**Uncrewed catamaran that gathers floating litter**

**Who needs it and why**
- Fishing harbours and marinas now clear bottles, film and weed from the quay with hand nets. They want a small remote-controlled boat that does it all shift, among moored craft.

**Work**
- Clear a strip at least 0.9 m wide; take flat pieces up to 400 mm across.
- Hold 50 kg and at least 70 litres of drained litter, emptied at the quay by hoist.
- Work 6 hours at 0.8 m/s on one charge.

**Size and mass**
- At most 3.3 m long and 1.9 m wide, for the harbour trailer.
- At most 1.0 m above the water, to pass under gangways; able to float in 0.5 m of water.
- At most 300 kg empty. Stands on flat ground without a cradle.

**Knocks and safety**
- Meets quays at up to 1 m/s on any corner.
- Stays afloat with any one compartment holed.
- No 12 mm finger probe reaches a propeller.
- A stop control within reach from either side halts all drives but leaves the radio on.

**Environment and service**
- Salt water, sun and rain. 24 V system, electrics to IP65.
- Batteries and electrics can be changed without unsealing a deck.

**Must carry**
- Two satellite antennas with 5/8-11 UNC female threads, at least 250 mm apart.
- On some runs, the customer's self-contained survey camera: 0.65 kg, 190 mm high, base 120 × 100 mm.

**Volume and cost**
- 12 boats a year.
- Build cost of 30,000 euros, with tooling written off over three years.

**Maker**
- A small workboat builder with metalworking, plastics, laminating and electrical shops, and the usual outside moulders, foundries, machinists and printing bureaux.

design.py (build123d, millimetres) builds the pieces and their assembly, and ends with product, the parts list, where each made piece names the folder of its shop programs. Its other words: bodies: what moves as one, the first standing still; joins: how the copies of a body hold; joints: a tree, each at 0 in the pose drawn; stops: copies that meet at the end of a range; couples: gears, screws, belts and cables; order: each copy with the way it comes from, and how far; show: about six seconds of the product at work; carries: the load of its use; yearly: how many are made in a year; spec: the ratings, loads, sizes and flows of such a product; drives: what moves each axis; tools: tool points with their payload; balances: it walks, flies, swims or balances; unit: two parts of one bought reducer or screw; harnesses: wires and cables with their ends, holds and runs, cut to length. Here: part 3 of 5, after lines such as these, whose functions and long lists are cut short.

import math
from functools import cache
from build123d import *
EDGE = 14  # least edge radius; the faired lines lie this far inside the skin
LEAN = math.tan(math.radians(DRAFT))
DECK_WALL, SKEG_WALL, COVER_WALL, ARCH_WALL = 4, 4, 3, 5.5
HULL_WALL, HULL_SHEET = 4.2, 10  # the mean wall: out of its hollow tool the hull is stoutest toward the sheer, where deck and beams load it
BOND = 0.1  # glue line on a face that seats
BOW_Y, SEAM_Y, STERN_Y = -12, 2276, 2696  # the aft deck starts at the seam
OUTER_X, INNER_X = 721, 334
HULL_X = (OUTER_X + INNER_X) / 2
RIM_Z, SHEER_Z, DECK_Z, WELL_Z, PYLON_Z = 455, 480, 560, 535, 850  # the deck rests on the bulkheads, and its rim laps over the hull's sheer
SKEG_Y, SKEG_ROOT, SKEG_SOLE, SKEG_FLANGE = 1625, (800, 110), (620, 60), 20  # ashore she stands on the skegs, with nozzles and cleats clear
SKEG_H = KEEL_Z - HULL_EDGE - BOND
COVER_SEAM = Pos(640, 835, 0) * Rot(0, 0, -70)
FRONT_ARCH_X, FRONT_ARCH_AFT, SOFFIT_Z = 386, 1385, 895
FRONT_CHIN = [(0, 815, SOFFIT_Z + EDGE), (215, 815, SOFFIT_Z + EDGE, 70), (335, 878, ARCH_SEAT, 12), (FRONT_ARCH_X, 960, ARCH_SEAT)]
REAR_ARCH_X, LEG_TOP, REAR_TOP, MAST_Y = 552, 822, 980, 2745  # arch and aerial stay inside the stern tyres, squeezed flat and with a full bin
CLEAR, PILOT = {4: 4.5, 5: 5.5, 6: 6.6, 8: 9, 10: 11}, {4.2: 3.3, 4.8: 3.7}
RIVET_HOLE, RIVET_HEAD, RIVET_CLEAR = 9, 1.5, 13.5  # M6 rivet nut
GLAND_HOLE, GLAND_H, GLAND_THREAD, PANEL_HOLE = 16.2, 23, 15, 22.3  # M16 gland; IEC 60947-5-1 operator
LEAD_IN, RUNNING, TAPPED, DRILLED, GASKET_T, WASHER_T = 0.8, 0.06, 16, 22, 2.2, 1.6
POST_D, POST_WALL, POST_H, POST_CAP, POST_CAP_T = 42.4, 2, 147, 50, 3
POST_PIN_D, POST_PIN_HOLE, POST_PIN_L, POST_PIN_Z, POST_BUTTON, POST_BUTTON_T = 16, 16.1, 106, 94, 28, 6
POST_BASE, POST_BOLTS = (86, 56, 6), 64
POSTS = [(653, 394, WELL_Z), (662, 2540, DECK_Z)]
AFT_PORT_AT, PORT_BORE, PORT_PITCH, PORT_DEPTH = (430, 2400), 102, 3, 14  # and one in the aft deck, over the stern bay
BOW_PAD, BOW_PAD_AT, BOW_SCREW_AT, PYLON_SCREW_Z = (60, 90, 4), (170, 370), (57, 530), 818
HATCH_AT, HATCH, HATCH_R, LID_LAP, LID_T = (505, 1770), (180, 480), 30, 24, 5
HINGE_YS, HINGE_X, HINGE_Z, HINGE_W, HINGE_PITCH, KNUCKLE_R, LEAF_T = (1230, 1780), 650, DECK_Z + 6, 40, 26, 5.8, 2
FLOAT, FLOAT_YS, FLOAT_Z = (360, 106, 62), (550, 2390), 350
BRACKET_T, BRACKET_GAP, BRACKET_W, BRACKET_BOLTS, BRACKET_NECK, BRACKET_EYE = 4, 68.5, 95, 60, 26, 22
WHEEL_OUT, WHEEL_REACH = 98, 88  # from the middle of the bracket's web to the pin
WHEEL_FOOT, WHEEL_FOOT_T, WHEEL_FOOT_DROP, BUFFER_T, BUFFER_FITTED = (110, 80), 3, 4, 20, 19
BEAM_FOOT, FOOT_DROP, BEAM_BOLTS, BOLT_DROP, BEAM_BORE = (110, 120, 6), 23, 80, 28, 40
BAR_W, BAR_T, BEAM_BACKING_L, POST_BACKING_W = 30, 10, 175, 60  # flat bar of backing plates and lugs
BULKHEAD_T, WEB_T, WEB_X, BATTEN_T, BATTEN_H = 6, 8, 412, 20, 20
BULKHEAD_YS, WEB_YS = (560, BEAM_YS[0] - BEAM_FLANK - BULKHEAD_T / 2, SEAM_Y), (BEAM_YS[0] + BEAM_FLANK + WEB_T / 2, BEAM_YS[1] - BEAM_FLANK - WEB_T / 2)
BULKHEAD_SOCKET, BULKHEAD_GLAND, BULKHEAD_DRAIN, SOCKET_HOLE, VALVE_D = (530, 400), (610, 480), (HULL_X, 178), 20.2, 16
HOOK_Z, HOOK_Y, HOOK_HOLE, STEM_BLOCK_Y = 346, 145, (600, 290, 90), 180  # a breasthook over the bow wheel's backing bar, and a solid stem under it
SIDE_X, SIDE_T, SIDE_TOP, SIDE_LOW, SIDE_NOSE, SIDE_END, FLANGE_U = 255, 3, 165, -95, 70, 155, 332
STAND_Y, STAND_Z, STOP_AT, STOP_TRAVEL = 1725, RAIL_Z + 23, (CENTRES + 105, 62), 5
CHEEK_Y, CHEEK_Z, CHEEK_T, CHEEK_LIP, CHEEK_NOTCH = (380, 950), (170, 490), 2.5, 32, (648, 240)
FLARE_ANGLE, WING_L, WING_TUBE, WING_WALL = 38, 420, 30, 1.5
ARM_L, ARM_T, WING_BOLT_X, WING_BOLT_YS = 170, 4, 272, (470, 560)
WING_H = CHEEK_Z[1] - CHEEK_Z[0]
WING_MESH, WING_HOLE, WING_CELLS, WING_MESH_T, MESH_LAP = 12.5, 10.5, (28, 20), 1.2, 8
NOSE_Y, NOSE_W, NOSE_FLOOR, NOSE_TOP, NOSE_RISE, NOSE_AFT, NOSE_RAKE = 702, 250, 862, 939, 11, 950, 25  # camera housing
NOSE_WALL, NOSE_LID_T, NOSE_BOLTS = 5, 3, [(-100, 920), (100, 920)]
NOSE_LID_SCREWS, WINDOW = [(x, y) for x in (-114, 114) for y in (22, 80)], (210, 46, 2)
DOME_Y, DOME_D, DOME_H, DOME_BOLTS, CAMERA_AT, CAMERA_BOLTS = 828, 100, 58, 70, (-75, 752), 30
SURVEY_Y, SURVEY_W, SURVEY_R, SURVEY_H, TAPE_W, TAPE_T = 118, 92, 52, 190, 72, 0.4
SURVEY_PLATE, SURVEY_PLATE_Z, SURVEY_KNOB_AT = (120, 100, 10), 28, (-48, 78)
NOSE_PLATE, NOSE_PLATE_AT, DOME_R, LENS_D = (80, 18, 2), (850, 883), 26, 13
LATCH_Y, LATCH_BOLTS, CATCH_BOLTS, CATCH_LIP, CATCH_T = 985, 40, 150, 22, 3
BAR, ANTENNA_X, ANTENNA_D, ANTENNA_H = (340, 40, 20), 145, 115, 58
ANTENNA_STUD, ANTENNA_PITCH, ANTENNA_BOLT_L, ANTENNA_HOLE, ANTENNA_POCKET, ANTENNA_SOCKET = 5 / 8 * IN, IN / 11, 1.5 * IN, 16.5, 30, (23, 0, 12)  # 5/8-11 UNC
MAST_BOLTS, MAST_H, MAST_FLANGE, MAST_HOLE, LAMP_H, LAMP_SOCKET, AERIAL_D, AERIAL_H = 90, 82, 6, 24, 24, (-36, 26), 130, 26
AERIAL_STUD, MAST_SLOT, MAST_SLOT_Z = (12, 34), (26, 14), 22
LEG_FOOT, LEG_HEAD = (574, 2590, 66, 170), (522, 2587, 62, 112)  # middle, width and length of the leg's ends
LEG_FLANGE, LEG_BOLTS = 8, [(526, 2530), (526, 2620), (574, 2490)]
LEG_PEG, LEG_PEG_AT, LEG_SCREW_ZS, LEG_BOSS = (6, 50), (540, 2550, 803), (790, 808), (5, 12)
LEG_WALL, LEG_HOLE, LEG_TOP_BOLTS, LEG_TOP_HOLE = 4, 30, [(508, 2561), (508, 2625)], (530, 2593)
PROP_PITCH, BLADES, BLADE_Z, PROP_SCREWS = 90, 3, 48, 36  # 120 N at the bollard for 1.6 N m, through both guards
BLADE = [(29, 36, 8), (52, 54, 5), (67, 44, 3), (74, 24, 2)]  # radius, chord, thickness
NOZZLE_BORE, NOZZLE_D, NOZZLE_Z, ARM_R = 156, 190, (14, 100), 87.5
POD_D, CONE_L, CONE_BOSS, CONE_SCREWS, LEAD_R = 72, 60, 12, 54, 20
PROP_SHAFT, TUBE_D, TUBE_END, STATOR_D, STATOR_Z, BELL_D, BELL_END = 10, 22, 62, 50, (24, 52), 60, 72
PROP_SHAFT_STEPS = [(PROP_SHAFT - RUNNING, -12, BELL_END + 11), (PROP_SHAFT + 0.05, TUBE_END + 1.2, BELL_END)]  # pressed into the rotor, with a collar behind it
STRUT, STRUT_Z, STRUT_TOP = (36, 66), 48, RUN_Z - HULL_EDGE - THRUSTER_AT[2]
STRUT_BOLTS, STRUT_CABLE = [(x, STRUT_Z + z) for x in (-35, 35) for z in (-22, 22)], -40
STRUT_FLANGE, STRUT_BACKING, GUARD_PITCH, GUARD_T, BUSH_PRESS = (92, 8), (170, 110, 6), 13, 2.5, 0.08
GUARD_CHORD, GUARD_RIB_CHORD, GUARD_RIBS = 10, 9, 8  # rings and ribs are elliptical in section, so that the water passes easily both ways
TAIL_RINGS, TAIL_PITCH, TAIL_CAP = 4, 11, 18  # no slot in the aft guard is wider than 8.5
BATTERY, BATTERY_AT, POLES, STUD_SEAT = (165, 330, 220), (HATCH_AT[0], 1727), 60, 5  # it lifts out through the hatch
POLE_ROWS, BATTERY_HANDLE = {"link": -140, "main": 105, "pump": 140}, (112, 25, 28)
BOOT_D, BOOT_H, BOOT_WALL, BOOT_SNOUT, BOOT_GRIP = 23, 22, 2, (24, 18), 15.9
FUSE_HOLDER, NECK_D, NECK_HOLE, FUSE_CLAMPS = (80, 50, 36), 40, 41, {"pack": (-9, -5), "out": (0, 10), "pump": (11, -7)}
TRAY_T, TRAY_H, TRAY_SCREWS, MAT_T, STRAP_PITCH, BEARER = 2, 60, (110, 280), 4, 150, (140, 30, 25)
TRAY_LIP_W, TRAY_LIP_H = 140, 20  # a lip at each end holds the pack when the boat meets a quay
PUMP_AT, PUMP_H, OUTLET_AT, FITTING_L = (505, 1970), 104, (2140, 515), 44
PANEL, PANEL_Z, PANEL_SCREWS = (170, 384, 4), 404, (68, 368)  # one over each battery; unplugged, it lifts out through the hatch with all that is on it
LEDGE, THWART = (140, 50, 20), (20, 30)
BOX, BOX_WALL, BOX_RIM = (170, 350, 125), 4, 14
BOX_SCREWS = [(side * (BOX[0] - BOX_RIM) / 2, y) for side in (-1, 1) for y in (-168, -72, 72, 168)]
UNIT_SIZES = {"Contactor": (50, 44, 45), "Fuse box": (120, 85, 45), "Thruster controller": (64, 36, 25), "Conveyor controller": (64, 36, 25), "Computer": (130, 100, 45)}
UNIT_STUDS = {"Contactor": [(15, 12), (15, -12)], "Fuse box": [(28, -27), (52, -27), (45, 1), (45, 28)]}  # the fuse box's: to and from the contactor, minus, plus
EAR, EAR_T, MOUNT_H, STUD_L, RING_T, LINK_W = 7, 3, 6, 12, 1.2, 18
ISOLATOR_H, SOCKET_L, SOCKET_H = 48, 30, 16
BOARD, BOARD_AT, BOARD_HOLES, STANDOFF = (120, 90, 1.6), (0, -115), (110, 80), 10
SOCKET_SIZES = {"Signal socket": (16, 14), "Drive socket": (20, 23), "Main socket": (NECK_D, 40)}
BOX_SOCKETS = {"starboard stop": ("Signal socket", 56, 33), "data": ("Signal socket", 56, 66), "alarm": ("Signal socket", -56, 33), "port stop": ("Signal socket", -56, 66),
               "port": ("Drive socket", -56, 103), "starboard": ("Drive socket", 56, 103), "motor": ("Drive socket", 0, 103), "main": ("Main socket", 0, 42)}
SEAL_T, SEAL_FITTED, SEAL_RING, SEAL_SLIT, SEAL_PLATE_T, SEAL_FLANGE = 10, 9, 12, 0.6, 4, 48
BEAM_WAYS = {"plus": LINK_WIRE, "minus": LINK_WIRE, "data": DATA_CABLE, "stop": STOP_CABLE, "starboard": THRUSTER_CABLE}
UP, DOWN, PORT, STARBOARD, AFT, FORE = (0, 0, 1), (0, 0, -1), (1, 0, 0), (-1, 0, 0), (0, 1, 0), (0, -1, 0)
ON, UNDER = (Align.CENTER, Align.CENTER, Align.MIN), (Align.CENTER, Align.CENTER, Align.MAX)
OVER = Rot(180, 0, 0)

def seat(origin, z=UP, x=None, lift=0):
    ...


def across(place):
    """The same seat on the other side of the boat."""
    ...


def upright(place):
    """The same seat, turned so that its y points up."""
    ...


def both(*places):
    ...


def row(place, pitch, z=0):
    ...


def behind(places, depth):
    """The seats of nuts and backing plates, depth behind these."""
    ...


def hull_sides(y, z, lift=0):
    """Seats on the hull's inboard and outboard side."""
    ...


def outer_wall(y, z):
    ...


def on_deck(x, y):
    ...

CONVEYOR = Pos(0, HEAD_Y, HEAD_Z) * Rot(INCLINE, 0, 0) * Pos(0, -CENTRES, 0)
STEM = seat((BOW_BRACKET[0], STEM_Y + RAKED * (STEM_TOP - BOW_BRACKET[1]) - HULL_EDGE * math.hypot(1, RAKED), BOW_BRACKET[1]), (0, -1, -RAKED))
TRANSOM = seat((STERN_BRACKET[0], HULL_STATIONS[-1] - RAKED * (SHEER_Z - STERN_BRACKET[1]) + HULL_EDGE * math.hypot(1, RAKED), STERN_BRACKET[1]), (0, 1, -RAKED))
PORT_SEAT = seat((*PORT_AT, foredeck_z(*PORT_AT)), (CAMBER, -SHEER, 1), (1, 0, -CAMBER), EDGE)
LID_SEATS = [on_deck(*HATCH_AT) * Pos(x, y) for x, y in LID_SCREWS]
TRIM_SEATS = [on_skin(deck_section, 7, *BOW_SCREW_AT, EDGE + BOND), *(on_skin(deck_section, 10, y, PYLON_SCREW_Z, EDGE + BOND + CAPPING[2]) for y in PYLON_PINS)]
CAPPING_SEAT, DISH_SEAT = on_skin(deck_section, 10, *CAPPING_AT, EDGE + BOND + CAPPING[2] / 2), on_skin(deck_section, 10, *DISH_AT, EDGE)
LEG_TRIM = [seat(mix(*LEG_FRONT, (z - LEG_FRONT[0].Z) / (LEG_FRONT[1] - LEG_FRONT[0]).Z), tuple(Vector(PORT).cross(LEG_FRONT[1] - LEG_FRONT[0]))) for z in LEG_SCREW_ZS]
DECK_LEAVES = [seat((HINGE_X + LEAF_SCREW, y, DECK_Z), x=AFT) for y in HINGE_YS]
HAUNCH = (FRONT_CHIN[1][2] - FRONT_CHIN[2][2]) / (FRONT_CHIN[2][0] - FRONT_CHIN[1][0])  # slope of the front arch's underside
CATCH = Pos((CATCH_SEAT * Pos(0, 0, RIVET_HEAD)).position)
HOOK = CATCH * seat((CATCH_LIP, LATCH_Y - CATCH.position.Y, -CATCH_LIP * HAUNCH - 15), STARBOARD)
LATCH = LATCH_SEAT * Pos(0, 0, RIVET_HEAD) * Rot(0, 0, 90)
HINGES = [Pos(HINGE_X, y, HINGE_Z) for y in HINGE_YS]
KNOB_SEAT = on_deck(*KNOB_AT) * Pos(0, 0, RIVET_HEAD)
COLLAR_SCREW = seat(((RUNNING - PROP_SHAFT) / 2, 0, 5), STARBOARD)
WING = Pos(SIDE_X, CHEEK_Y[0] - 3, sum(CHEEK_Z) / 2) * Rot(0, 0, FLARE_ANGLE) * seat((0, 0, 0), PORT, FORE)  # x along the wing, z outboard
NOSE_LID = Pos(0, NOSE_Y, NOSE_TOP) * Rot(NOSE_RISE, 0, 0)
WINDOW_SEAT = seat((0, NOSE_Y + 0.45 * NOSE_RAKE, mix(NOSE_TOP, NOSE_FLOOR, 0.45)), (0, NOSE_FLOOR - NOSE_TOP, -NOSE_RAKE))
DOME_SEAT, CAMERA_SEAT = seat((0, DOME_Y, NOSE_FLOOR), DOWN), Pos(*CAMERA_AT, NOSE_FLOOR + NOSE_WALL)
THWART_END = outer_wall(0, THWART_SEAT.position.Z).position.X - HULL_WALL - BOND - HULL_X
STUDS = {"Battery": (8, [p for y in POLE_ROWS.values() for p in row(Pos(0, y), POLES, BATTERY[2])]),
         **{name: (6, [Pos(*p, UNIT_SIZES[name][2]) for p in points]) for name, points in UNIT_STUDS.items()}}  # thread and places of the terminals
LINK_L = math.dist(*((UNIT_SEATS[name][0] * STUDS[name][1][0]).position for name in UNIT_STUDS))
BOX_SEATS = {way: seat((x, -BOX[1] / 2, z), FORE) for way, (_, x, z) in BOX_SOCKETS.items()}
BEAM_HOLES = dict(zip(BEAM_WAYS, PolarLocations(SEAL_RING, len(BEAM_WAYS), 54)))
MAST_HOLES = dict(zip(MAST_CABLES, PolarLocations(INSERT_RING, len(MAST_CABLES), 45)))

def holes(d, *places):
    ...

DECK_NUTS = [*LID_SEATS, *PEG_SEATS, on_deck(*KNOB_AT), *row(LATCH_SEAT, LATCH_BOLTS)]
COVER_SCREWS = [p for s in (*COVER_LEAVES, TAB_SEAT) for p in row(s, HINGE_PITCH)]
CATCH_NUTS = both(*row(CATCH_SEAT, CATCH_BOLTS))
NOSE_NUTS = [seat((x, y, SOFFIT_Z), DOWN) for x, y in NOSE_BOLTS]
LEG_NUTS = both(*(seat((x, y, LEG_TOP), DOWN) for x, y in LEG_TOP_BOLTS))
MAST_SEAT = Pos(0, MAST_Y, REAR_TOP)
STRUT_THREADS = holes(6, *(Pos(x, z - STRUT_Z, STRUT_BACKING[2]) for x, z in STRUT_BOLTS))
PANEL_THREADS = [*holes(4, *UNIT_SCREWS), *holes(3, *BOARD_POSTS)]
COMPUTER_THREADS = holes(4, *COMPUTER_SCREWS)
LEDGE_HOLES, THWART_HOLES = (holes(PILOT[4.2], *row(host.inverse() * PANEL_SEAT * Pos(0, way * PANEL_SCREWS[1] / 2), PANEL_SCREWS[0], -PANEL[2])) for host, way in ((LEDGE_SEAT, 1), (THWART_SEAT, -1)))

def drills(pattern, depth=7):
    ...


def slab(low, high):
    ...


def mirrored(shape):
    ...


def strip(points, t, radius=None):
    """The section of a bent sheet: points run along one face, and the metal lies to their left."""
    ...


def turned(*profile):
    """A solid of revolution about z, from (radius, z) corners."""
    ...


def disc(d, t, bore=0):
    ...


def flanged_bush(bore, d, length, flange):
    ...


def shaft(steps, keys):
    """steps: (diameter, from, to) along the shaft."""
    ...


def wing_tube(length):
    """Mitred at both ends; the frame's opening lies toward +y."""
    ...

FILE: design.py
def make_wing_rail():
    return wing_tube(WING_L)


def make_wing_stile():
    return wing_tube(WING_H)


def make_wing_mesh():
    with BuildPart() as mesh:
        with BuildSketch():
            Rectangle(WING_L - 2 * (WING_TUBE - MESH_LAP), WING_H - 2 * (WING_TUBE - MESH_LAP))
            with GridLocations(WING_MESH, WING_MESH, *WING_CELLS):
                Rectangle(WING_HOLE, WING_HOLE, mode=Mode.SUBTRACT)
        extrude(amount=-WING_MESH_T)
    return mesh.part


def make_wing_arm():
    along = Vector(0, -1).rotate(Axis.Z, FLARE_ANGLE)
    out, width, tail = along.rotate(Axis.Z, 90), CHEEK_LIP - CHEEK_T, WING_BOLT_YS[1] + 25 - WING.position.Y
    with BuildPart() as arm:
        with BuildSketch(Plane.XZ) as outline:
            Polygon((0, tail), (0, 10), along * ARM_L + out * 5, along * ARM_L + out * (WING_TUBE - 5), (width + 22, 0), (width, 60), (width, tail), align=None)
            fillet(outline.vertices(), 4)
            with Locations(*((WING_BOLT_X - SIDE_X, y - WING.position.Y) for y in WING_BOLT_YS)):
                Circle(CLEAR[6] / 2, mode=Mode.SUBTRACT)
        extrude(amount=ARM_T / 2, both=True)
    return arm.part

# ---------------------------------------------------------------- fittings and sensors of the arches


def make_catch_strip():
    with BuildPart() as catch:
        with BuildSketch(Plane.XZ):
            add(strip([(CATCH_LIP, -CATCH_LIP * HAUNCH - 26), (CATCH_LIP, -CATCH_LIP * HAUNCH), (-12, 12 * HAUNCH)], CATCH_T))
        extrude(amount=CATCH_BOLTS / 2 + 15, both=True)
        add(drills(holes(CLEAR[6], *(CATCH.inverse() * p for p in (*CATCH_NUTS[:2], HOOK, Pos(0, 2 * (CATCH.position.Y - LATCH_Y)) * HOOK)))), mode=Mode.SUBTRACT)
    return catch.part


def make_latch():
    """Drawn shut; x points up the pylon."""
    hook = (LATCH.inverse() * HOOK).position
    with BuildPart() as latch:
        with BuildSketch():
            with Locations((10, 0)):
                RectangleRounded(104, 56, 4)
            with GridLocations(0, LATCH_BOLTS, 1, 2):
                Circle(CLEAR[6] / 2, mode=Mode.SUBTRACT)
        extrude(amount=LEAF_T)
        with BuildSketch(Plane.XZ) as lever:
            Polygon((-72, 12), (-72, 17), (-40, 16), (-16, hook.Z + 17), (22, hook.Z + 17), (30, 0), (-30, 0), (-42, 10), align=None)
            fillet(lever.vertices(), 2)
        extrude(amount=10, both=True)
        with BuildLine(Plane.XZ):
            FilletPolyline((0, hook.Z + 11), (hook.X - 1.25, hook.Z + 11), (hook.X - 0.3, hook.Z - 7), radius=5)
        with BuildSketch(seat((0, 0, hook.Z + 11), PORT)):
            Circle(2.5)
        sweep()
    return latch.part


def make_camera_housing():
    rise, wall = math.tan(math.radians(NOSE_RISE)), NOSE_WALL
    back, shelf, horn = FRONT_CHIN[0][1] - EDGE - 1, SOFFIT_Z - RIVET_HEAD, 190
    with BuildPart() as housing:
        with BuildSketch(Plane.YZ):
            Polygon((NOSE_Y, NOSE_TOP), (NOSE_Y + NOSE_RAKE, NOSE_FLOOR), (NOSE_AFT, NOSE_FLOOR), (NOSE_AFT, shelf), (back, shelf), (back, NOSE_TOP + 6),
                    (NOSE_Y + horn, NOSE_TOP + horn * rise - 4), (NOSE_Y + horn, NOSE_TOP + horn * rise), align=None)
        extrude(amount=NOSE_W / 2, both=True)
        fillet([e for e in housing.edges() if e.center().Y < NOSE_AFT - 1 and (e.center().Z < NOSE_FLOOR + 1 or NOSE_Y + 1 < e.center().Y < NOSE_Y + NOSE_RAKE)], 10)
        with BuildSketch(Plane.YZ):  # the room inside
            Polygon((NOSE_Y + wall - NOSE_RAKE, 2 * NOSE_TOP - NOSE_FLOOR - wall), (NOSE_Y + wall + NOSE_RAKE, NOSE_FLOOR + wall), (NOSE_AFT - wall, NOSE_FLOOR + wall),
                    (NOSE_AFT - wall, shelf), (back - wall, shelf), (back - wall, 2 * NOSE_TOP - NOSE_FLOOR - wall), align=None)
        extrude(amount=NOSE_W / 2 - wall, both=True, mode=Mode.SUBTRACT)
        add(slab((wall - NOSE_W / 2, back, NOSE_TOP), (NOSE_W / 2 - wall, NOSE_AFT, NOSE_TOP + horn)), mode=Mode.SUBTRACT)
        with Locations(*(NOSE_LID * Pos(p) for p in NOSE_LID_SCREWS)):
            Cylinder(7, 24, align=UNDER)
            Cylinder(PILOT[4.2] / 2, 18, align=UNDER, mode=Mode.SUBTRACT)
        with Locations(*((x, y, NOSE_FLOOR) for x, y in NOSE_BOLTS)):
            Cylinder(10, shelf - NOSE_FLOOR, align=ON)
            Cylinder(CLEAR[6] / 2, shelf - NOSE_FLOOR, align=ON, mode=Mode.SUBTRACT)
        with BuildSketch(WINDOW_SEAT):
            RectangleRounded(WINDOW[0] - 12, WINDOW[1] - 12, 4)
        extrude(amount=-2 * wall, mode=Mode.SUBTRACT)
        with BuildSketch(WINDOW_SEAT):
            RectangleRounded(WINDOW[0] + 1, WINDOW[1] + 1, 8.5)
        extrude(amount=-WINDOW[2], mode=Mode.SUBTRACT)
        add(drills(holes(CLEAR[4], *row(DOME_SEAT, DOME_BOLTS), *row(CAMERA_SEAT, CAMERA_BOLTS))), mode=Mode.SUBTRACT)
        with BuildSketch(Pos(CAMERA_AT[0], DOME_Y + 10, NOSE_FLOOR)):  # the way out for the front camera's cable
            SlotOverall(50, 18, rotation=90)
        extrude(amount=wall, mode=Mode.SUBTRACT)
    return housing.part


def make_housing_lid():
    with BuildPart() as lid:
        with BuildSketch():
            RectangleRounded(NOSE_W, NOSE_AFT - NOSE_Y, 10, align=(Align.CENTER, Align.MIN))
            with Locations(*NOSE_LID_SCREWS):
                Circle(CLEAR[4] / 2, mode=Mode.SUBTRACT)
        extrude(amount=NOSE_LID_T)
    return lid.part


def make_housing_plate():
    with BuildPart() as plate:
        with BuildSketch():
            RectangleRounded(*NOSE_PLATE[:2], 6)
        extrude(amount=NOSE_PLATE[2])
    return plate.part


def make_window():
    with BuildPart() as pane:
        with BuildSketch():
            RectangleRounded(*WINDOW[:2], 8)
        extrude(amount=-WINDOW[2])
    return pane.part


def make_front_camera():
    with BuildPart() as camera:
        Box(46, 30, 54, align=ON)
        with Locations(seat((0, -15, 35), FORE)):
            Cylinder(11, 15, align=ON)
        with GridLocations(CAMERA_BOLTS, 0, 2, 1):
            Cylinder(2, 10, align=ON, mode=Mode.SUBTRACT)
    return camera.part


def make_dome_camera():
    with BuildPart() as camera:
        add(turned((0, 0), (DOME_D / 2, 0), (DOME_D / 2, 30), (DOME_D / 2 - 14, DOME_H), (0, DOME_H)))
        fillet(camera.edges().filter_by(GeomType.CIRCLE).sort_by(Axis.Z)[1], 24)
        with GridLocations(DOME_BOLTS, 0, 2, 1):
            Cylinder(2, 10, align=ON, mode=Mode.SUBTRACT)
    return camera.part


def make_dome():
    with BuildPart() as dome:
        Sphere(DOME_R, arc_size1=0, align=None)
        with Locations(seat((0, 0, 0), (-2, 2, 1), (1, 1, 0), DOME_R + 0.5)):  # the lens in its ring
            Cylinder(LENS_D / 2, 4, align=UNDER)
            Cylinder(LENS_D / 2 - 2, 1.5, align=UNDER, mode=Mode.SUBTRACT)
    return dome.part


def make_survey_camera():
    with BuildPart() as camera:
        Cone(SURVEY_R - 8, SURVEY_R - 14, 30, align=ON)
        with BuildSketch(Plane.YZ):
            with Locations((0, (SURVEY_H + 16) / 2)):
                SlotOverall(SURVEY_H - 16, 2 * SURVEY_R, rotation=90)
        body = extrude(amount=SURVEY_W / 2, both=True, mode=Mode.PRIVATE)
        add(body.fillet(8, [*body.edges().group_by(Axis.X)[0], *body.edges().group_by(Axis.X)[-1]]))
        with Locations(seat((-SURVEY_W / 2, 0, SURVEY_H - SURVEY_R), STARBOARD)):
            Cylinder(26, 16, align=ON)
        with BuildSketch(Plane.XY.offset(SURVEY_PLATE_Z)):  # its mounting plate and clamp knob
            RectangleRounded(*SURVEY_PLATE[:2], 8, align=(Align.CENTER, Align.MIN))
        extrude(amount=-SURVEY_PLATE[2])
        with Locations((*SURVEY_KNOB_AT, SURVEY_PLATE_Z)):
            add(turned((0, 0), (11, 0), (11, 18), (7, 20), (7, 30), (10, 32), (10, 42), (0, 42)))
    return camera.part


def make_tape():
    """From the lid behind the survey camera, over it, and down the housing's front."""
    crown, lip = Vector(SURVEY_Y, NOSE_LID_T + SURVEY_H - SURVEY_R), Vector(0, NOSE_LID_T)
    tail, step = (NOSE_LID.inverse() * WINDOW_SEAT * Pos(0, -22)).position, Vector(SURVEY_Y + SURVEY_PLATE[1], NOSE_LID_T + SURVEY_PLATE_Z)
    front = crown + (lip - crown).normalized().rotate(Axis.Z, -math.degrees(math.acos(SURVEY_R / (lip - crown).length))) * SURVEY_R
    with BuildPart() as tape:
        with BuildSketch(Plane.YZ):
            with BuildLine():
                Polyline((tail.Y, tail.Z), (0, 0), lip, front)
                TangentArc(front, crown + (SURVEY_R, 0), tangent=front - lip)
                Polyline(crown + (SURVEY_R, 0), (SURVEY_Y + SURVEY_R, step.Y), step, (step.X, NOSE_LID_T), (step.X + 28, NOSE_LID_T))
                offset(amount=TAPE_T, side=Side.LEFT)
            make_face()
        extrude(amount=TAPE_W / 2, both=True)
    return tape.part


def make_port_leg():
    foot, top = DECK_Z + LEG_FLANGE, LEG_TOP - RIVET_HEAD

    def shank(wall):
        with BuildPart(mode=Mode.PRIVATE) as body:
            for (x, y, width, length), z in ((LEG_FOOT, foot), (LEG_HEAD, top)):
                with BuildSketch(Pos(x, y, z)):
                    RectangleRounded(width - 2 * wall, length - 2 * wall, 10 - wall)
            loft()
            if wall:  # a roof, and two tunnels for the arch's screws
                split(bisect_by=Plane.XY.offset(top - LEG_FLANGE), keep=Keep.BOTTOM)
                with Locations(*LEG_TOP_BOLTS):
                    Cylinder(11, top, align=ON, mode=Mode.SUBTRACT)
        return body.part

    with BuildPart() as leg:
        with BuildSketch(on_deck(LEG_FOOT[0] - 11, LEG_FOOT[1] - 11)):
            RectangleRounded(LEG_FOOT[2] + 32, LEG_FOOT[3] + 32, 14)
        extrude(amount=LEG_FLANGE)
        add(shank(0))
        add(shank(LEG_WALL), mode=Mode.SUBTRACT)
        with Locations(*(on_deck(*p) * OVER for p in LEG_BOLTS)):
            Hole(CLEAR[6] / 2, LEG_FLANGE)
        with Locations(*((x, y, top - LEG_FLANGE) for x, y in LEG_TOP_BOLTS)):
            Cylinder(7, top - foot - 2 * LEG_FLANGE, align=UNDER, mode=Mode.SUBTRACT)
            Cylinder(CLEAR[6] / 2, LEG_FLANGE, align=ON, mode=Mode.SUBTRACT)
        add(drills(holes(LEG_HOLE, Pos(*LEG_TOP_HOLE, top), on_deck(*LEG_FOOT[:2])), LEG_FLANGE), mode=Mode.SUBTRACT)
        with Locations(on_deck(*LEG_FOOT[:2])):  # drains the leg
            Box(8, LEG_FOOT[3], 3, align=(Align.CENTER, Align.MIN, Align.MIN), mode=Mode.SUBTRACT)
        with Locations(seat(LEG_PEG_AT, PORT)):
            Cylinder(LEG_PEG[0], 20, align=ON)
            Cylinder(LEG_PEG[0] / 2 + BOND, LEG_PEG[1], align=ON, mode=Mode.SUBTRACT)
        with Locations(*behind(LEG_TRIM, LEG_WALL / 2)):
            Cylinder(*LEG_BOSS, align=ON)
        add(drills(holes(PILOT[4.2], *LEG_TRIM), LEG_BOSS[1] + LEG_WALL), mode=Mode.SUBTRACT)
    return leg.part


def make_starboard_leg():
    return mirrored(make_port_leg())


def antenna_strip(t, bolt_hole, antenna_hole):
    with BuildPart() as bar:
        Box(*BAR[:2], t, align=ON)
        Hole(MAST_HOLE / 2)
        for pitch, d in ((MAST_BOLTS, bolt_hole), (2 * ANTENNA_X, antenna_hole)):
            with GridLocations(pitch, 0, 2, 1):
                Hole(d / 2)
    return bar.part


def make_antenna_bar():
    return antenna_strip(BAR[2], CLEAR[6], ANTENNA_HOLE)


def make_antenna_pad():
    return antenna_strip(GASKET_T, RIVET_CLEAR, ANTENNA_POCKET)


def make_antenna():
    with BuildPart() as antenna:
        with BuildSketch(Plane.XZ):
            with BuildLine():
                Polyline((0, ANTENNA_H), (0, 0), (20, 0), (17, 24), (ANTENNA_D / 2, 40), (ANTENNA_D / 2, 46))
                TangentArc((0, ANTENNA_H), (ANTENNA_D / 2, 46), tangent=(1, 0))
            make_face()
        revolve(axis=Axis.Z)
        with Locations(seat(ANTENNA_SOCKET, PORT)):
            Cylinder(5, 10, align=UNDER)
        Cylinder(ANTENNA_STUD / 2, BAR[2], align=ON, mode=Mode.SUBTRACT)
    return antenna.part


def make_antenna_bolt():
    with BuildPart() as bolt:
        with BuildSketch():
            RegularPolygon(0.75 * ANTENNA_STUD, 6, major_radius=False)
        extrude(amount=10)
        Cylinder(ANTENNA_STUD / 2, ANTENNA_BOLT_L, align=UNDER)
    return bolt.part


def make_mast():
    with BuildPart() as mast:
        with BuildSketch():
            RectangleRounded(MAST_BOLTS + 24, BAR[1], 8)
        extrude(amount=MAST_FLANGE)
        for z, width, length in ((MAST_FLANGE, 60, BAR[1] - 2), (MAST_H - MAST_FLANGE, 66, 52)):
            with BuildSketch(Plane.XY.offset(z)):
                RectangleRounded(width, length, 12)
        loft()
        with Locations((0, 0, MAST_H)):
            Cylinder(MAST_BOLTS / 2 + 10, MAST_FLANGE, align=UNDER)
        with BuildSketch():
            RectangleRounded(50, BAR[1] - 12, 8)
            with GridLocations(MAST_BOLTS, 0, 2, 1):
                Circle(CLEAR[6] / 2)
        extrude(amount=MAST_H, mode=Mode.SUBTRACT)
        with Locations((*LAMP_SOCKET, MAST_H)):
            Cylinder(7, MAST_FLANGE, align=UNDER, mode=Mode.SUBTRACT)
        with BuildSketch(seat((0, 0, MAST_SLOT_Z), AFT, UP)):  # the way in for the leads of lamp and antennas
            SlotOverall(*MAST_SLOT)
        extrude(amount=BAR[1], mode=Mode.SUBTRACT)
    return mast.part


def make_lamp():
    with BuildPart() as lamp:
        Cone(AERIAL_D / 2 - 14, AERIAL_D / 2 - 8, LAMP_H, align=ON)
        Hole(AERIAL_STUD[0] / 2 + 0.25)
        with GridLocations(MAST_BOLTS, 0, 2, 1):
            Cylinder(3, 14, align=ON, mode=Mode.SUBTRACT)
    return lamp.part


def make_radio_aerial():
    r, (stud, length) = AERIAL_D / 2, AERIAL_STUD
    return turned((0, -length), (stud / 2, -length), (stud / 2, 0), (r, 0), (r, AERIAL_H - 6), (r - 8, AERIAL_H), (0, AERIAL_H))


# ---------------------------------------------------------------- thrusters


def make_nozzle():
    bore, rim, (front, tail) = NOZZLE_BORE / 2, NOZZLE_D / 2, NOZZLE_Z
    boss, guard = (POD_D + GUARD_T) / 2, tail - GUARD_CHORD / 2
    with BuildPart() as nozzle:
        with BuildSketch(Plane.XZ):
            with BuildLine():
                throat = Line((bore, tail - 30), (bore, front + 16))
                TangentArc(throat @ 1, (bore + 4, front), tangent=throat % 1)
                Line((bore + 4, front), (rim - 2, front))
                ThreePointArc((rim - 2, front), (rim, front + 24), (bore + 5, tail))
                Polyline((bore + 5, tail), (bore + 2, tail), throat @ 0)
            make_face()
        revolve(axis=Axis.Z)
        with BuildSketch(Plane.XZ):  # rings and ribs guard the mouth that is the intake when going astern
            with Locations((boss, guard)):
                Rectangle(GUARD_T, GUARD_CHORD)
            with Locations(*((boss + k * TAIL_PITCH, guard) for k in range(1, TAIL_RINGS))):
                Ellipse(GUARD_T / 2, GUARD_CHORD / 2)
        revolve(axis=Axis.Z)
        with BuildSketch(*(Plane(rib * seat((0, 0, guard), PORT, UP)) for rib in PolarLocations(boss, GUARD_RIBS, 180 / GUARD_RIBS))):
            Ellipse(GUARD_RIB_CHORD / 2, GUARD_T / 2)
        extrude(amount=bore + 4 - boss)
        with BuildSketch(Plane.XZ):  # a cap over the propeller's hub, with a flushing hole
            with Locations((0, tail)):
                Ellipse(POD_D / 2 + GUARD_T, TAIL_CAP)
                Ellipse(POD_D / 2, TAIL_CAP - GUARD_T, mode=Mode.SUBTRACT)
            with Locations((4, tail)):
                Rectangle(POD_D, TAIL_CAP, align=Align.MIN, mode=Mode.INTERSECT)
        revolve(axis=Axis.Z)
        with BuildSketch(seat((0, STRUT_TOP, STRUT_Z), AFT)):
            RectangleRounded(*STRUT, 10)
        extrude(amount=bore + 5 - STRUT_TOP)
        with BuildSketch(seat((0, STRUT_TOP, STRUT_Z), AFT)):
            RectangleRounded(STRUT_FLANGE[0], STRUT[1] + 4, 10)
        extrude(amount=-STRUT_FLANGE[1])
        with Locations(*(seat((x, STRUT_TOP, z), AFT) for x, z in STRUT_BOLTS)):
            Hole(CLEAR[6] / 2, STRUT_FLANGE[1])
        with Locations((0, 0, front)), PolarLocations(ARM_R, 4, 45):
            Cylinder(PILOT[4.2] / 2, 20, align=ON, mode=Mode.SUBTRACT)
    return nozzle.part


def make_thruster_base():
    with BuildPart() as base:
        add(turned((0, 0), (POD_D / 2, 0), (POD_D / 2, NOZZLE_Z[0]), (TUBE_D / 2 + 2, NOZZLE_Z[0]), (TUBE_D / 2 + 2, STATOR_Z[0]), (TUBE_D / 2 - 0.15, STATOR_Z[0]),
                   (TUBE_D / 2 - 0.15, TUBE_END - 1), (TUBE_D / 2 - 1, TUBE_END), (0, TUBE_END)))
        with BuildSketch(*(Plane(Rot(0, 0, angle) * seat((0, 0, NOZZLE_Z[0] / 2), PORT, UP)) for angle in (45, 135))):
            Ellipse(NOZZLE_Z[0] / 2 - 0.5, 4)
        extrude(amount=ARM_R, both=True)
        with BuildSketch(Plane.XZ):  # three guard rings keep litter and fingers out
            with Locations(*(((POD_D - GUARD_T) / 2 + k * GUARD_PITCH, NOZZLE_Z[0] / 2) for k in (1, 2, 3))):
                Ellipse(GUARD_T / 2, GUARD_CHORD / 2)
        revolve(axis=Axis.Z)
        with PolarLocations(ARM_R, 4, 45):
            Cylinder(6, NOZZLE_Z[0], align=ON)
            Hole(CLEAR[4] / 2)
        Hole(PROP_SHAFT / 2 + 1)
        with Locations((0, LEAD_R)):
            Hole(6)
        with GridLocations(CONE_SCREWS, 0, 2, 1):
            Hole(PILOT[4.2] / 2)
    return base.part


def make_nose_cone():
    with BuildPart() as cone:
        with BuildSketch(Plane.XZ):
            Ellipse(POD_D / 2, CONE_L)
            Ellipse(POD_D / 2 - 3, CONE_L - 3, mode=Mode.SUBTRACT)
            Rectangle(POD_D, 2 * CONE_L, align=(Align.MIN, Align.MAX), mode=Mode.INTERSECT)
        revolve(axis=Axis.Z)
        with GridLocations(CONE_SCREWS, 0, 2, 1):
            Cylinder(7, CONE_BOSS, align=UNDER)
            Hole(CLEAR[4] / 2)
            with Locations((0, 0, -CONE_BOSS)):
                Cylinder(4.75, CONE_L, align=UNDER, mode=Mode.SUBTRACT)
        with BuildSketch(Plane.XZ):  # the way out for the motor's cable
            SlotOverall(92, 12, rotation=90)
        extrude(amount=-POD_D, mode=Mode.SUBTRACT)
    return cone.part


def make_thruster_stator():
    with BuildPart() as stator:
        with BuildSketch(Plane.XY.offset(STATOR_Z[0])):
            Circle(STATOR_D / 2)
            with PolarLocations(STATOR_D / 2, 9, 30):
                Rectangle(20, 2, mode=Mode.SUBTRACT)
            Circle(TUBE_D / 2, mode=Mode.SUBTRACT)
        extrude(amount=STATOR_Z[1] - STATOR_Z[0])
        with BuildSketch(*(Plane(Rot(0, 0, 10 + 40 * k) * seat((TUBE_D / 2 + 4, 0, sum(STATOR_Z) / 2), PORT, UP)) for k in range(9))):  # the coils
            SlotOverall(STATOR_Z[1] - STATOR_Z[0] + 8, 9)
        extrude(amount=8)
    return stator.part


def make_thruster_rotor():
    r, hub = BELL_D / 2, TUBE_END + 1.1
    with BuildPart() as bell:
        add(turned((r - 2, STATOR_Z[0] - 4), (r, STATOR_Z[0] - 4), (r, BELL_END - 1), (r - 1, BELL_END), (PROP_SHAFT / 2, BELL_END), (PROP_SHAFT / 2, hub), (r - 2, hub)))
        with BuildSketch(Plane.XY.offset(STATOR_Z[0] - 2)):  # the welded can round the magnets and their yoke
            Circle(r - 1)
            Circle(STATOR_D / 2 + 0.5, mode=Mode.SUBTRACT)
        extrude(amount=STATOR_Z[1] - STATOR_Z[0] + 4)
        with GridLocations(PROP_SCREWS, 0, 2, 1):
            Hole(2)
    return bell.part


def make_propeller_shaft():
    return shaft(PROP_SHAFT_STEPS, [])


def make_shaft_collar():  # DIN 705
    with BuildPart() as collar:
        add(disc(20, 10, PROP_SHAFT))
        add(drills(holes(6, COLLAR_SCREW), 8), mode=Mode.SUBTRACT)
    return collar.part


def make_thruster_bush():
    return flanged_bush(PROP_SHAFT, PROP_SHAFT + 2, 10, 18)


def make_port_propeller():
    with BuildPart() as blade:
        for r, chord, t in BLADE:
            with BuildSketch(seat((r, 0, BLADE_Z), PORT)):
                Ellipse(chord / 2, t / 2, rotation=math.degrees(math.atan(PROP_PITCH / (2 * math.pi * r))))
        loft()
    with BuildPart() as propeller:
        with BuildSketch(Plane.XZ):
            with BuildLine():
                hub = Polyline((6, BELL_END + 36), (0, BELL_END + 36), (0, NOZZLE_Z[0] + 2), (POD_D / 2, NOZZLE_Z[0] + 2), (POD_D / 2, BELL_END - 6))
                TangentArc(hub @ 1, hub @ 0, tangent=hub % 1)
            make_face()
        revolve(axis=Axis.Z)
        with PolarLocations(0, BLADES, 60):
            add(blade.part)
        Cylinder(BELL_D / 2 + 0.3, BELL_END, align=ON, mode=Mode.SUBTRACT)
        Cylinder(12, BELL_END + 12, align=ON, mode=Mode.SUBTRACT)
        with Locations((0, 0, BELL_END + 40)), GridLocations(PROP_SCREWS, 0, 2, 1):
            CounterBoreHole(CLEAR[4] / 2, 4.5, 36)
    return propeller.part


def make_starboard_propeller():
    return mirrored(make_port_propeller())


def make_strut_backing():
    with BuildPart() as plate:
        with BuildSketch():
            RectangleRounded(*STRUT_BACKING[:2], 10)
        extrude(amount=STRUT_BACKING[2])
        add(drills(STRUT_THREADS), mode=Mode.SUBTRACT)
    return plate.part


# ---------------------------------------------------------------- electrics


def make_bearer():
    with BuildPart() as block:
        Box(*BEARER, align=ON)
        with GridLocations(TRAY_SCREWS[0], 0, 2, 1):
            Hole(PILOT[4.2] / 2)
    return block.part


def make_ledge():
    with BuildPart() as block:
        Box(*LEDGE, align=ON)
        add(drills(LEDGE_HOLES, LEDGE[2]), mode=Mode.SUBTRACT)
    return block.part


def make_thwart():
    with BuildPart() as bar:
        Box(OUTER_X, *THWART)
        for side in (-1, 1):
            split(bisect_by=Plane((side * THWART_END, 0, 0), z_dir=(-side, 0, LEAN)))
        add(drills(THWART_HOLES, THWART[1]), mode=Mode.SUBTRACT)
    return bar.part


def make_battery_tray():
    half, lip = (size / 2 + 2 * TRAY_T for size in BATTERY[:2])
    with BuildPart() as tray:
        with BuildSketch(Plane.XZ):
            add(strip([(-half, TRAY_H), (-half, 0), (half, 0), (half, TRAY_H)], TRAY_T))
        extrude(amount=BATTERY[1] / 2, both=True)
        with BuildSketch(Plane.YZ):
            add(strip([(-lip, TRAY_LIP_H), (-lip, 0), (lip, 0), (lip, TRAY_LIP_H)], TRAY_T))
        extrude(amount=TRAY_LIP_W / 2, both=True)
        with GridLocations(*TRAY_SCREWS, 2, 2):
            Hole(CLEAR[4] / 2)
    return tray.part


def make_battery_mat():
    with BuildPart() as mat:
        with BuildSketch():
            RectangleRounded(*BATTERY[:2], 8)
            with GridLocations(*TRAY_SCREWS, 2, 2):
                Circle(6, mode=Mode.SUBTRACT)
        extrude(amount=MAT_T)
    return mat.part


def studs(name):
    d, places = STUDS[name]
    stud = turned((0, 0), (d, 0), (d, STUD_SEAT), (d / 2, STUD_SEAT), (d / 2, STUD_SEAT + STUD_L), (0, STUD_SEAT + STUD_L))
    return [place * stud for place in places]


def make_battery():
    (length, width, height), top = BATTERY_HANDLE, BATTERY[2]
    with BuildPart() as battery:
        Box(*BATTERY, align=ON)
        fillet(battery.edges().filter_by(Axis.Z), 8)
        add(studs("Battery"))
        with BuildSketch(Plane.YZ):  # its webbing handle
            add(strip([(-length / 2, top - 2), (10 - length / 2, top + height), (length / 2 - 10, top + height), (length / 2, top - 2)], 2, 12))
        extrude(amount=width / 2, both=True)
    return battery.part


def make_terminal_boot():
    """It covers stud, nut and lug, and grips the terminal's boss; the wire leaves along x."""
    length, width = BOOT_SNOUT
    with BuildPart() as boot:
        with BuildSketch():
            Circle(BOOT_D / 2)
            Rectangle(length, width, align=(Align.MIN, Align.CENTER))
        extrude(amount=BOOT_H)
        fillet(boot.edges().group_by(Axis.Z)[-1], 1.5)
        with Locations((0, 0, STUD_SEAT - 1)):
            Cylinder(BOOT_D / 2 - BOOT_WALL, BOOT_H - BOOT_WALL - STUD_SEAT + 1, align=ON, mode=Mode.SUBTRACT)
        Cylinder(BOOT_GRIP / 2, STUD_SEAT, align=ON, mode=Mode.SUBTRACT)
        Box(length, width - 2 * BOOT_WALL, BOOT_H - BOOT_WALL, align=(Align.MIN, Align.CENTER, Align.MIN), mode=Mode.SUBTRACT)
    return boot.part


def make_battery_strap():
    half, top = BATTERY[0] / 2, TRAY_T + MAT_T + BATTERY[2]
    side = [(half + 2 * TRAY_T, 0), (half + 2 * TRAY_T, TRAY_H), (half, top)]
    loop = [*side, *((-x, z) for x, z in reversed(side))]
    with BuildPart() as strap:
        with BuildSketch(Plane.XZ):
            Polygon(*loop, align=None)
            offset(amount=1.5)
            Polygon(*loop, align=None, mode=Mode.SUBTRACT)
        extrude(amount=12.5, both=True)
        with Locations((0, 0, top + 1)):
            Box(44, 32, 12, align=ON)
    return strap.part


def make_bilge_pump():
    with BuildPart() as pump:
        add(turned((0, 0), (31, 0), (31, 22), (28, 24), (28, 78), (22, 84), (6, 84), (6, PUMP_H), (4.5, PUMP_H), (4.5, 4), (0, 4)))
        with Locations((0, 0, 4)), PolarLocations(16, 8):  # the strainer's slots
            Box(32, 3, 12, align=ON, mode=Mode.SUBTRACT)
    return pump.part


def make_skin_fitting():
    return turned((4.5, 4), (14, 4), (18, 0), (10, 0), (10, -20), (6, -22), (6, -FITTING_L), (4.5, -FITTING_L))


def duckbill(shank=0):
    """A non-return valve: water from behind parts its lips, and water from in front presses them shut."""
    r, length = VALVE_D / 2, 18
    with BuildPart() as valve:
        Cylinder(r, length, align=ON)
        with BuildSketch(Plane.YZ):
            Polygon((-r - 2, 0), (r + 2, 0), (1, length), (-1, length), align=None)
        extrude(amount=r + 1, both=True, mode=Mode.INTERSECT)
        Cylinder(r + 3, 2, align=ON)
        if shank:
            Cylinder(r, shank, align=UNDER)
        with Locations((0, 0, 3)):
            Cylinder(4.5, shank + 3, align=UNDER, mode=Mode.SUBTRACT)
        with BuildSketch(Plane.YZ):
            Polygon((-4, 3), (4, 3), (0.05, length), (-0.05, length), align=None)
        extrude(amount=r - 2.5, both=True, mode=Mode.SUBTRACT)
    return valve.part


def fuse_holder():
    """Its wires come up through the neck, and its two fuses are changed on deck."""
    with BuildPart() as holder:
        with BuildSketch():
            RectangleRounded(*FUSE_HOLDER[:2], 8)
        extrude(amount=FUSE_HOLDER[2])
        fillet(holder.edges().group_by(Axis.Z)[-1], 4)
        Cylinder(NECK_D / 2, GLAND_THREAD, align=UNDER)
    return holder.part


def panel(threads, clear=()):
    with BuildPart() as plate:
        with BuildSketch():
            RectangleRounded(*PANEL[:2], HATCH_R - 5)
            with Locations(*GridLocations(*PANEL_SCREWS, 2, 2), *clear):
                Circle(CLEAR[4] / 2, mode=Mode.SUBTRACT)
        extrude(amount=-PANEL[2])
        add(drills(threads), mode=Mode.SUBTRACT)
    return plate.part


def make_panel():
    """The floor of the electrics box, and its heat sink."""
    return panel(PANEL_THREADS, BOX_SCREWS)


def make_computer_panel():
    return panel(COMPUTER_THREADS)


def make_electrics_box():
    width, length, height = BOX
    with BuildPart() as box:
        for z, rim in ((0, BOX_WALL), (height - BOX_WALL, BOX_RIM)):
            with BuildSketch(Plane.XY.offset(z)):
                RectangleRounded(width, length, 6)
                RectangleRounded(width - 2 * rim, length - 2 * rim, 6, mode=Mode.SUBTRACT)
            extrude(amount=height - z)
        with Locations(*BOX_SCREWS):
            Cylinder(5.5, height, align=ON)
            Cylinder(4.25, height + RIVET_HEAD, align=ON)  # stops the lid, with its gasket squeezed
        with Locations(*(Pos(p) * end for p in BOX_SCREWS for end in (OVER, Pos(0, 0, height + RIVET_HEAD)))):
            Cylinder(PILOT[4.2] / 2, 18, align=UNDER, mode=Mode.SUBTRACT)
        add(drills((BOX_SEATS[way], SOCKET_SIZES[kind][0] + 0.4) for way, (kind, *_) in BOX_SOCKETS.items()), mode=Mode.SUBTRACT)
    return box.part


def box_plate(t, hole, window=False):
    with BuildPart() as plate:
        with BuildSketch():
            RectangleRounded(*BOX[:2], 6)
            if window:
                RectangleRounded(BOX[0] - 2 * BOX_RIM, BOX[1] - 2 * BOX_RIM, 6, mode=Mode.SUBTRACT)
            with Locations(*BOX_SCREWS):
                Circle(hole / 2, mode=Mode.SUBTRACT)
        extrude(amount=t)
    return plate.part


def make_box_lid():
    return box_plate(LID_T, CLEAR[4])


def make_box_gasket():
    return box_plate(GASKET_T, CLEAR[8], window=True)


def split_disc(d, t, bore, slit=None):
    """A layer of the beam's gland. Each cable goes in from the rim, by a slit or by an open slot."""
    with BuildPart() as layer:
        with BuildSketch():
            Circle(d / 2)
            Circle(bore / 2, mode=Mode.SUBTRACT)
            for name, cable in BEAM_WAYS.items():
                hole = cable if slit else cable + 1.2
                with Locations(BEAM_HOLES[name]):
                    Circle(hole / 2, mode=Mode.SUBTRACT)
                    Rectangle(d / 2, slit or hole, align=(Align.MIN, Align.CENTER), mode=Mode.SUBTRACT)
        extrude(amount=t / 2, both=True)
    return layer.part


def make_beam_seal():
    return split_disc(BEAM_BORE + BUSH_PRESS, SEAL_T, 4, SEAL_SLIT)


def make_seal_flange():
    return split_disc(SEAL_FLANGE, SEAL_PLATE_T, CLEAR[4])


def make_seal_plate():
    return split_disc(BEAM_BORE - 2, SEAL_PLATE_T, 4)


def make_bus_link():
    with BuildPart() as link:
        with BuildSketch():
            SlotCenterToCenter(LINK_L, LINK_W)
            with GridLocations(LINK_L, 0, 2, 1):
                Circle(CLEAR[6] / 2, mode=Mode.SUBTRACT)
        extrude(amount=RING_T)
    return link.part


def unit(name):
    """A bought unit in its case, with an ear at each side."""
    width, height, depth = UNIT_SIZES[name]
    with BuildPart() as case:
        with BuildSketch():
            RectangleRounded(width, height, 4)
        extrude(amount=depth)
        with BuildSketch():
            SlotCenterToCenter(width + 2 * EAR, 2 * EAR)
            with GridLocations(width + 2 * EAR, 0, 2, 1):
                Circle(CLEAR[4] / 2, mode=Mode.SUBTRACT)
        extrude(amount=EAR_T)
        if name in UNIT_STUDS:
            add(studs(name))
    return case.part


def make_control_board():
    with BuildPart() as board:
        with BuildSketch():
            Rectangle(*BOARD[:2])
            with GridLocations(*BOARD_HOLES, 2, 2):
                Circle(1.6, mode=Mode.SUBTRACT)
        extrude(amount=BOARD[2])
    return board.part


def make_standoff():
    with BuildPart() as standoff:
        add(nut(3, 5.5, STANDOFF))
        Cylinder(1.5, 12)
        with Locations((0, 0, STANDOFF)):
            Hole(1.5, 7)
    return standoff.part


def make_isolator():
    return turned((0, -ISOLATOR_H), (28, -ISOLATOR_H), (28, -DECK_WALL - BOND), (11, -DECK_WALL - BOND), (11, 14), (5.05, 14), (5.05, 4.05), (7.05, 4.05), (7.05, 0), (0, 0))


def make_isolator_key():
    with BuildPart() as key:
        Cylinder(5, 18, align=ON)
        Cylinder(7, 4, align=ON)
        with BuildSketch(Plane.XY.offset(16)):
            SlotOverall(46, 12)
        extrude(amount=16)
    return key.part


def make_charge_socket():
    return turned((0, -SOCKET_L), (10, -SOCKET_L), (11, -18), (11, 0), (15, 0), (15, 4), (13, 4), (13, 22), (0, 22))


def panel_socket(shank, barrel):
    r = shank / 2
    return turned((0, -GLAND_THREAD), (r, -GLAND_THREAD), (r, 0), (r + 3, 0), (r + 3, 4), (barrel / 2, 4), (barrel / 2, SOCKET_H), (0, SOCKET_H))


def make_stop_switch():
    return turned((0, -SOCKET_L), (10, -SOCKET_L), (11, -18), (11, 0), (14.75, 0), (14.75, 11), (8.05, 11), (8.05, 0), (0, 0))


def make_stop_button():
    return turned((0, STOP_TRAVEL), (8, STOP_TRAVEL), (8, 20), (20, 24), (20, 33), (14, 38), (0, 39))

def gland(*cables):
    with BuildPart() as body:
        with BuildSketch():
            RegularPolygon(19 / 2, 6, major_radius=False)
        extrude(amount=16)
        add(turned((0, -GLAND_THREAD), (8, -GLAND_THREAD), (8, 16), (9, 16), (7, GLAND_H), (0, GLAND_H)))
        add(drills(zip(MAST_HOLES.values() if cables[1:] else [Location()], cables), 2 * GLAND_H), mode=Mode.SUBTRACT)
    return body.part


def make_vent():
    """Air passes both ways, and water neither."""
    with BuildPart() as vent:
        add(nut(10, 19, 4))
        add(turned((5, -GLAND_THREAD), (8, -GLAND_THREAD), (8, 4), (9, 4), (9, 10), (8, 11), (0, 11), (0, 9), (5, 9)))
        with Locations((0, 0, 6.5)), PolarLocations(7, 6):
            Box(6, 3, 2, mode=Mode.SUBTRACT)
    return vent.part


def make_blanking_plug():
    return turned((0, 3), (10, 3), (10, 0), (8, 0), (8, -GLAND_THREAD), (0, -GLAND_THREAD))


def make_tie_mount():
    with BuildPart() as mount:
        Box(20, 20, 2, align=ON)
        Box(12, 12, MOUNT_H, align=ON)
        with Locations((0, 0, 2)):
            Box(6, 12, 2.5, align=ON, mode=Mode.SUBTRACT)
    return mount.part


# ---------------------------------------------------------------- standard parts


def nut(d, flats, height, collar=0):
    with BuildPart() as piece:
        with BuildSketch():
            RegularPolygon(flats / 2, 6, major_radius=False)
        extrude(amount=height)
        if collar:
            Cylinder(flats / 2 - 0.3, collar, align=ON)
        Hole(d / 2)
    return piece.part


def lock_nut(d):  # ISO 10511
    return nut(d, *{4: (7, 3.2, 5), 6: (10, 5.2, 7), 8: (13, 6.8, 9.2), 10: (16, 8.4, 11.4)}[d])


HEADS = {"ISO4017": {6: (10, 4), 8: (13, 5.3), 10: (16, 6.4)}, "ISO4762": {6: (10, 6)}, "TAPPING": {4.2: (8, 3.5), 4.8: (9.1, 4)},
         "ISO7380": {3: (5.7, 1.65), 4: (7.6, 2.2), 5: (9.5, 2.75), 6: (10.5, 3.3), 8: (14, 4.4)}, "ISO4026": {6: (6, 0)}}


def screw(name):
    """The screw that the parts list gives under this name."""
    standard, size = PIECES[name]["bought"].split()
    d, length = map(float, size.lstrip("M").split("x"))
    head, height = HEADS[standard][d]
    tip, taper = (0.5, 0.8 * d) if standard == "TAPPING" else (0.4 * d, 0.1 * d)
    with BuildPart() as piece:
        add(turned((0, 0), (d / 2, 0), (d / 2, taper - length), (tip, -length), (0, -length)))
        if standard == "ISO4017":
            with BuildSketch():
                RegularPolygon(head / 2, 6, major_radius=False)
            extrude(amount=height)
        else:
            if height:
                crown, rim = (0.45, 0.9) if standard == "ISO4762" else (0.32, 0.35)
                add(turned((0, 0), (head / 2, 0), (head / 2, rim * height), (crown * head, height), (0, height)))
            with BuildSketch(Plane.XY.offset(height)):
                RegularPolygon(0.3 * d, 6, major_radius=False)
            extrude(amount=-0.4 * d, mode=Mode.SUBTRACT)
    return piece.part


def make_rivet_nut():
    return turned((3.6, RIVET_HEAD), (6.5, RIVET_HEAD), (6.5, 0), (4.45, 0), (4.45, -25), (0, -25), (0, -23.5), (3, -23.5), (3, -10), (3.6, -10))


# ---------------------------------------------------------------- parts list: port copies first, then starboard

PIECES, PLACES = {}, {}
HERE = [Location()]
WHITE, RED, BLACK = "#eef1f0 plastic", "#ee2a4c plastic", "#16181c plastic"
STEEL, ALUMINIUM = ("stainless steel 316", "stainless steel"), ("aluminium 6061-T6", "aluminium")
COARSE = {3: 0.5, 4: 0.7, 5: 0.8, 6: 1, 8: 1.25, 10: 1.5}


def made(name, material, finish, places, **more):
    PIECES[name], PLACES[name] = {"folder": name.lower().replace(" ", "_"), "material": material, "finish": finish, **more}, places


def bought(name, what, material, finish, grams, places, *threads, **more):
    PIECES[name], PLACES[name] = {"bought": what, "material": material, "finish": finish, "grams": grams, "threads": list(threads), **more}, places


def standard(name, what, places):
    PIECES[name], PLACES[name] = {"bought": what, "material": STEEL[0], "finish": STEEL[1]}, places


def on_washer(name, what, seats):
    """An M6 screw that bears on plastic."""
    standard(f"{name} washer", "ISO7089 M6", seats)
    standard(name, what, lifted(seats, WASHER_T))


def thread(place, d, length, male=False, pitch=None):
    return {"male": male, "d": d, "pitch": pitch or COARSE[d], "from": list(place.position), "to": list((place * Pos(0, 0, length)).position)}


def at(seats, *local):
    return [s * p for s in seats for p in local]


def lifted(seats, z):
    return at(seats, Pos(0, 0, z))


def rows(seats, pitch, z=0):
    return [p for s in seats for p in row(s, pitch, z)]


def inside(seats, wall=HULL_WALL):
    return behind(seats, wall + BOND)


ADHESIVE = ("marine polyurethane adhesive, gunned into the joint", "polyurethane rubber", "grey rubber")
TRIM = ("self-adhesive white edge bead, cut to length", "rubber EPDM", "#eef1f0 rubber")
for side, seam in (("Port", COVER_SEAM), ("Starboard", across(COVER_SEAM) * Rot(0, 0, 180))):
    for shell in ("hull", "deck", "aft deck"):
        made(f"{side} {shell}", "ASA", WHITE, HERE)
    made(f"{side} cover", "ASA", WHITE, [seam])
    bought(f"{side} cover trim", *TRIM, 36, [seam])
    bought(f"{side} rim trim", *TRIM, 15, HERE)
    made(f"{side} band", "ASA", RED, HERE)
    made(f"{side} leg", "PA12", WHITE, HERE)
    made(f"{side} rail", *STEEL, HERE)
    made(f"{side} side plate", *STEEL, [CONVEYOR])
    made(f"{side} cheek", *STEEL, HERE)
    bought(f"{side} sheer bead", *ADHESIVE, 650, HERE)
    bought(f"{side} foam", "two-part resin, poured: it rises to a rigid closed-cell filling of 32 kg/m3", "polyurethane resin", "#e6d9a0 plastic", 3400, HERE)
    bought(f"{side} stem block", "two-part casting resin filled with glass microspheres, poured: it sets to a tough solid of 700 kg/m3", "polyurethane resin", "#d8d2bc plastic", 540, HERE)
bought("Seam bead", *ADHESIVE, 8, both(Pos(0, SEAM_Y)))
made("Seam batten", "ASA", WHITE, both(*(Pos(0, SEAM_Y + way * ((BULKHEAD_T + BATTEN_T) / 2 + BOND)) for way in (-1, 1))))
for name, y in zip(("Bow", "Middle", "Stern"), BULKHEAD_YS):
    made(f"{name} bulkhead", "ASA", WHITE, both(Pos(0, y, 0)))
for name, y in zip(("Fore", "Aft"), WEB_YS):
    made(f"{name} web", "ASA", WHITE, both(Pos(0, y, 0)))
made("Upper breasthook", "ASA", WHITE, [Pos(0, 0, HOOK_Z + WEB_T / 2) * Rot(0, flip, 0) for flip in (0, 180)])
made("Skeg", "ASA", WHITE, both(seat((HULL_X, SKEG_Y, SKEG_H), DOWN, AFT)))
made("Bow pad", "rubber EPDM", "black rubber", both(*hull_sides(*BOW_PAD_AT, -0.5)))  # cut flat, and bent to the hull as it is bonded
made("Side float", "ASA", BLACK, lifted(both(*(outer_wall(y, FLOAT_Z) for y in FLOAT_YS)), BOND))
made("Front arch", "HDPE", RED, HERE)
made("Rear arch", "HDPE", RED, HERE)

RIVET_NUT = ("blind rivet nut M6, flat head, closed end, sheet 3.5-6, stainless", *STEEL, 7.5)
for name, places in (("Deck", both(*DECK_NUTS)), ("Front arch", CATCH_NUTS + NOSE_NUTS), ("Rear arch", LEG_NUTS + row(MAST_SEAT, MAST_BOLTS))):
    bought(f"{name} rivet nut", *RIVET_NUT, places, thread(Pos(0, 0, -10), 6, -13))

POST_SEATS = lifted(both(*map(Pos, POSTS)), BOND)
made("Post base", *STEEL, POST_SEATS)
made("Post tube", *STEEL, POST_SEATS)
made("Post cap", *STEEL, lifted(POST_SEATS, POST_H - POST_CAP_T))
made("Post pin", *STEEL, at(POST_SEATS, seat((0, -POST_PIN_L / 2, POST_PIN_Z), AFT)))
made("Post button", *STEEL, at(POST_SEATS, *(seat((0, 0, POST_PIN_Z), way, lift=POST_PIN_L / 2) for way in (FORE, AFT))))
made("Post backing", *STEEL, inside(both(Pos(POSTS[0])), DECK_WALL))
made("Post heel", *STEEL, lifted(PLACES["Post backing"], BAR_T))
made("Deck doubler", *ALUMINIUM, [Pos(0, 0, DECK_Z - DECK_WALL - BOND - BAR_T / 2) * Rot(0, flip, 0) for flip in (0, 180)])
standard("Post screw", "ISO7380 M8x20", rows(POST_SEATS, POST_BOLTS, POST_BASE[2]))
for name, male in (("Inspection ring", False), ("Inspection cover", True)):
    bought(name, "screw-in deck plate 146 mm with seal", "ASA", WHITE, 70, lifted(both(PORT_SEAT, on_deck(*AFT_PORT_AT)), BOND), thread(Location(), PORT_BORE, -PORT_DEPTH, male, PORT_PITCH))
standard("Trim screw", "TAPPING 4.2x9.5", both(*TRIM_SEATS))
made("Pylon capping", "ASA", WHITE, [CAPPING_SEAT, across(CAPPING_SEAT) * OVER])
made("Pylon dish", "PA12", WHITE, both(DISH_SEAT))
made("Hatch gasket", "foam", "black rubber", both(on_deck(*HATCH_AT)))  # closed-cell EPDM, squeezed down to the rivet nuts' heads
made("Hatch lid", "ASA", WHITE, lifted(PLACES["Hatch gasket"], RIVET_HEAD))
on_washer("Hatch screw", "ISO7380 M6x25", lifted(both(*LID_SEATS), RIVET_HEAD + LID_T))
for name in ("Hinge deck leaf", "Hinge cover leaf"):
    bought(name, "hatch hinge 40 mm with stop, stainless 316", *STEEL, 24, both(*HINGES))
made("Hinge backing", *STEEL, inside(both(*DECK_LEAVES), DECK_WALL))
standard("Hinge screw", "ISO7380 M4x12", rows(both(*DECK_LEAVES), HINGE_PITCH, LEAF_T))
standard("Cover screw", "ISO7380 M4x12", lifted(both(*COVER_SCREWS), LEAF_T))
standard("Cover washer", "ISO7089 M4", behind(both(*COVER_SCREWS), COVER_WALL))
standard("Cover nut", "ISO10511 M4", lifted(PLACES["Cover washer"], WASHER_T / 2))
made("Cover tab", *STEEL, both(KNOB_SEAT))
bought("Cover knob", "star knob 32, M6x20 stainless stud, DIN 6336", "PA6-GF30", BLACK, 16, lifted(both(KNOB_SEAT), LEAF_T), thread(Location(), 6, -20, male=True))

BRACKET_SEATS = both(STEM, TRANSOM)
BEDDED = lifted(map(upright, BRACKET_SEATS), BOND)  # on a film of sealant
BUFFERED = lifted(BEDDED, WHEEL_FOOT_T + BUFFER_FITTED)
WHEEL_SEATS = both(Pos(BUFFERED[0].position + (WHEEL_OUT, -WHEEL_REACH)), Pos(BUFFERED[1].position + (WHEEL_OUT, WHEEL_REACH)))
CORNERS = [Pos(place.position) * Rot(0, 0, 180 * (k % 2)) for k, place in enumerate(BUFFERED)]
BRACKETS = ["Left bracket-1", "Right bracket-1", "Right bracket-2", "Left bracket-2"]
made("Left bracket", *STEEL, CORNERS[::3])
made("Right bracket", *STEEL, CORNERS[1:3])
made("Bracket arm", *STEEL, [corner * Pos(0, 0, -(BRACKET_GAP + BRACKET_T) / 2) * Rot(0, flip, 0) for corner, flip in zip(CORNERS, (0, 180, 180, 0))])
made("Wheel foot", *STEEL, BEDDED)
made("Wheel buffer", "rubber EPDM", "black rubber", lifted(BEDDED, WHEEL_FOOT_T))  # 60 Shore A
made("Buffer sleeve", *STEEL, rows(BEDDED, BRACKET_BOLTS, WHEEL_FOOT_T))
made("Stem doubler", "ASA", WHITE, list(map(upright, inside(both(STEM)))))
made("Transom doubler", "ASA", WHITE, inside(both(TRANSOM)))
made("Bracket backing", *STEEL, lifted(inside(BRACKET_SEATS), WEB_T))
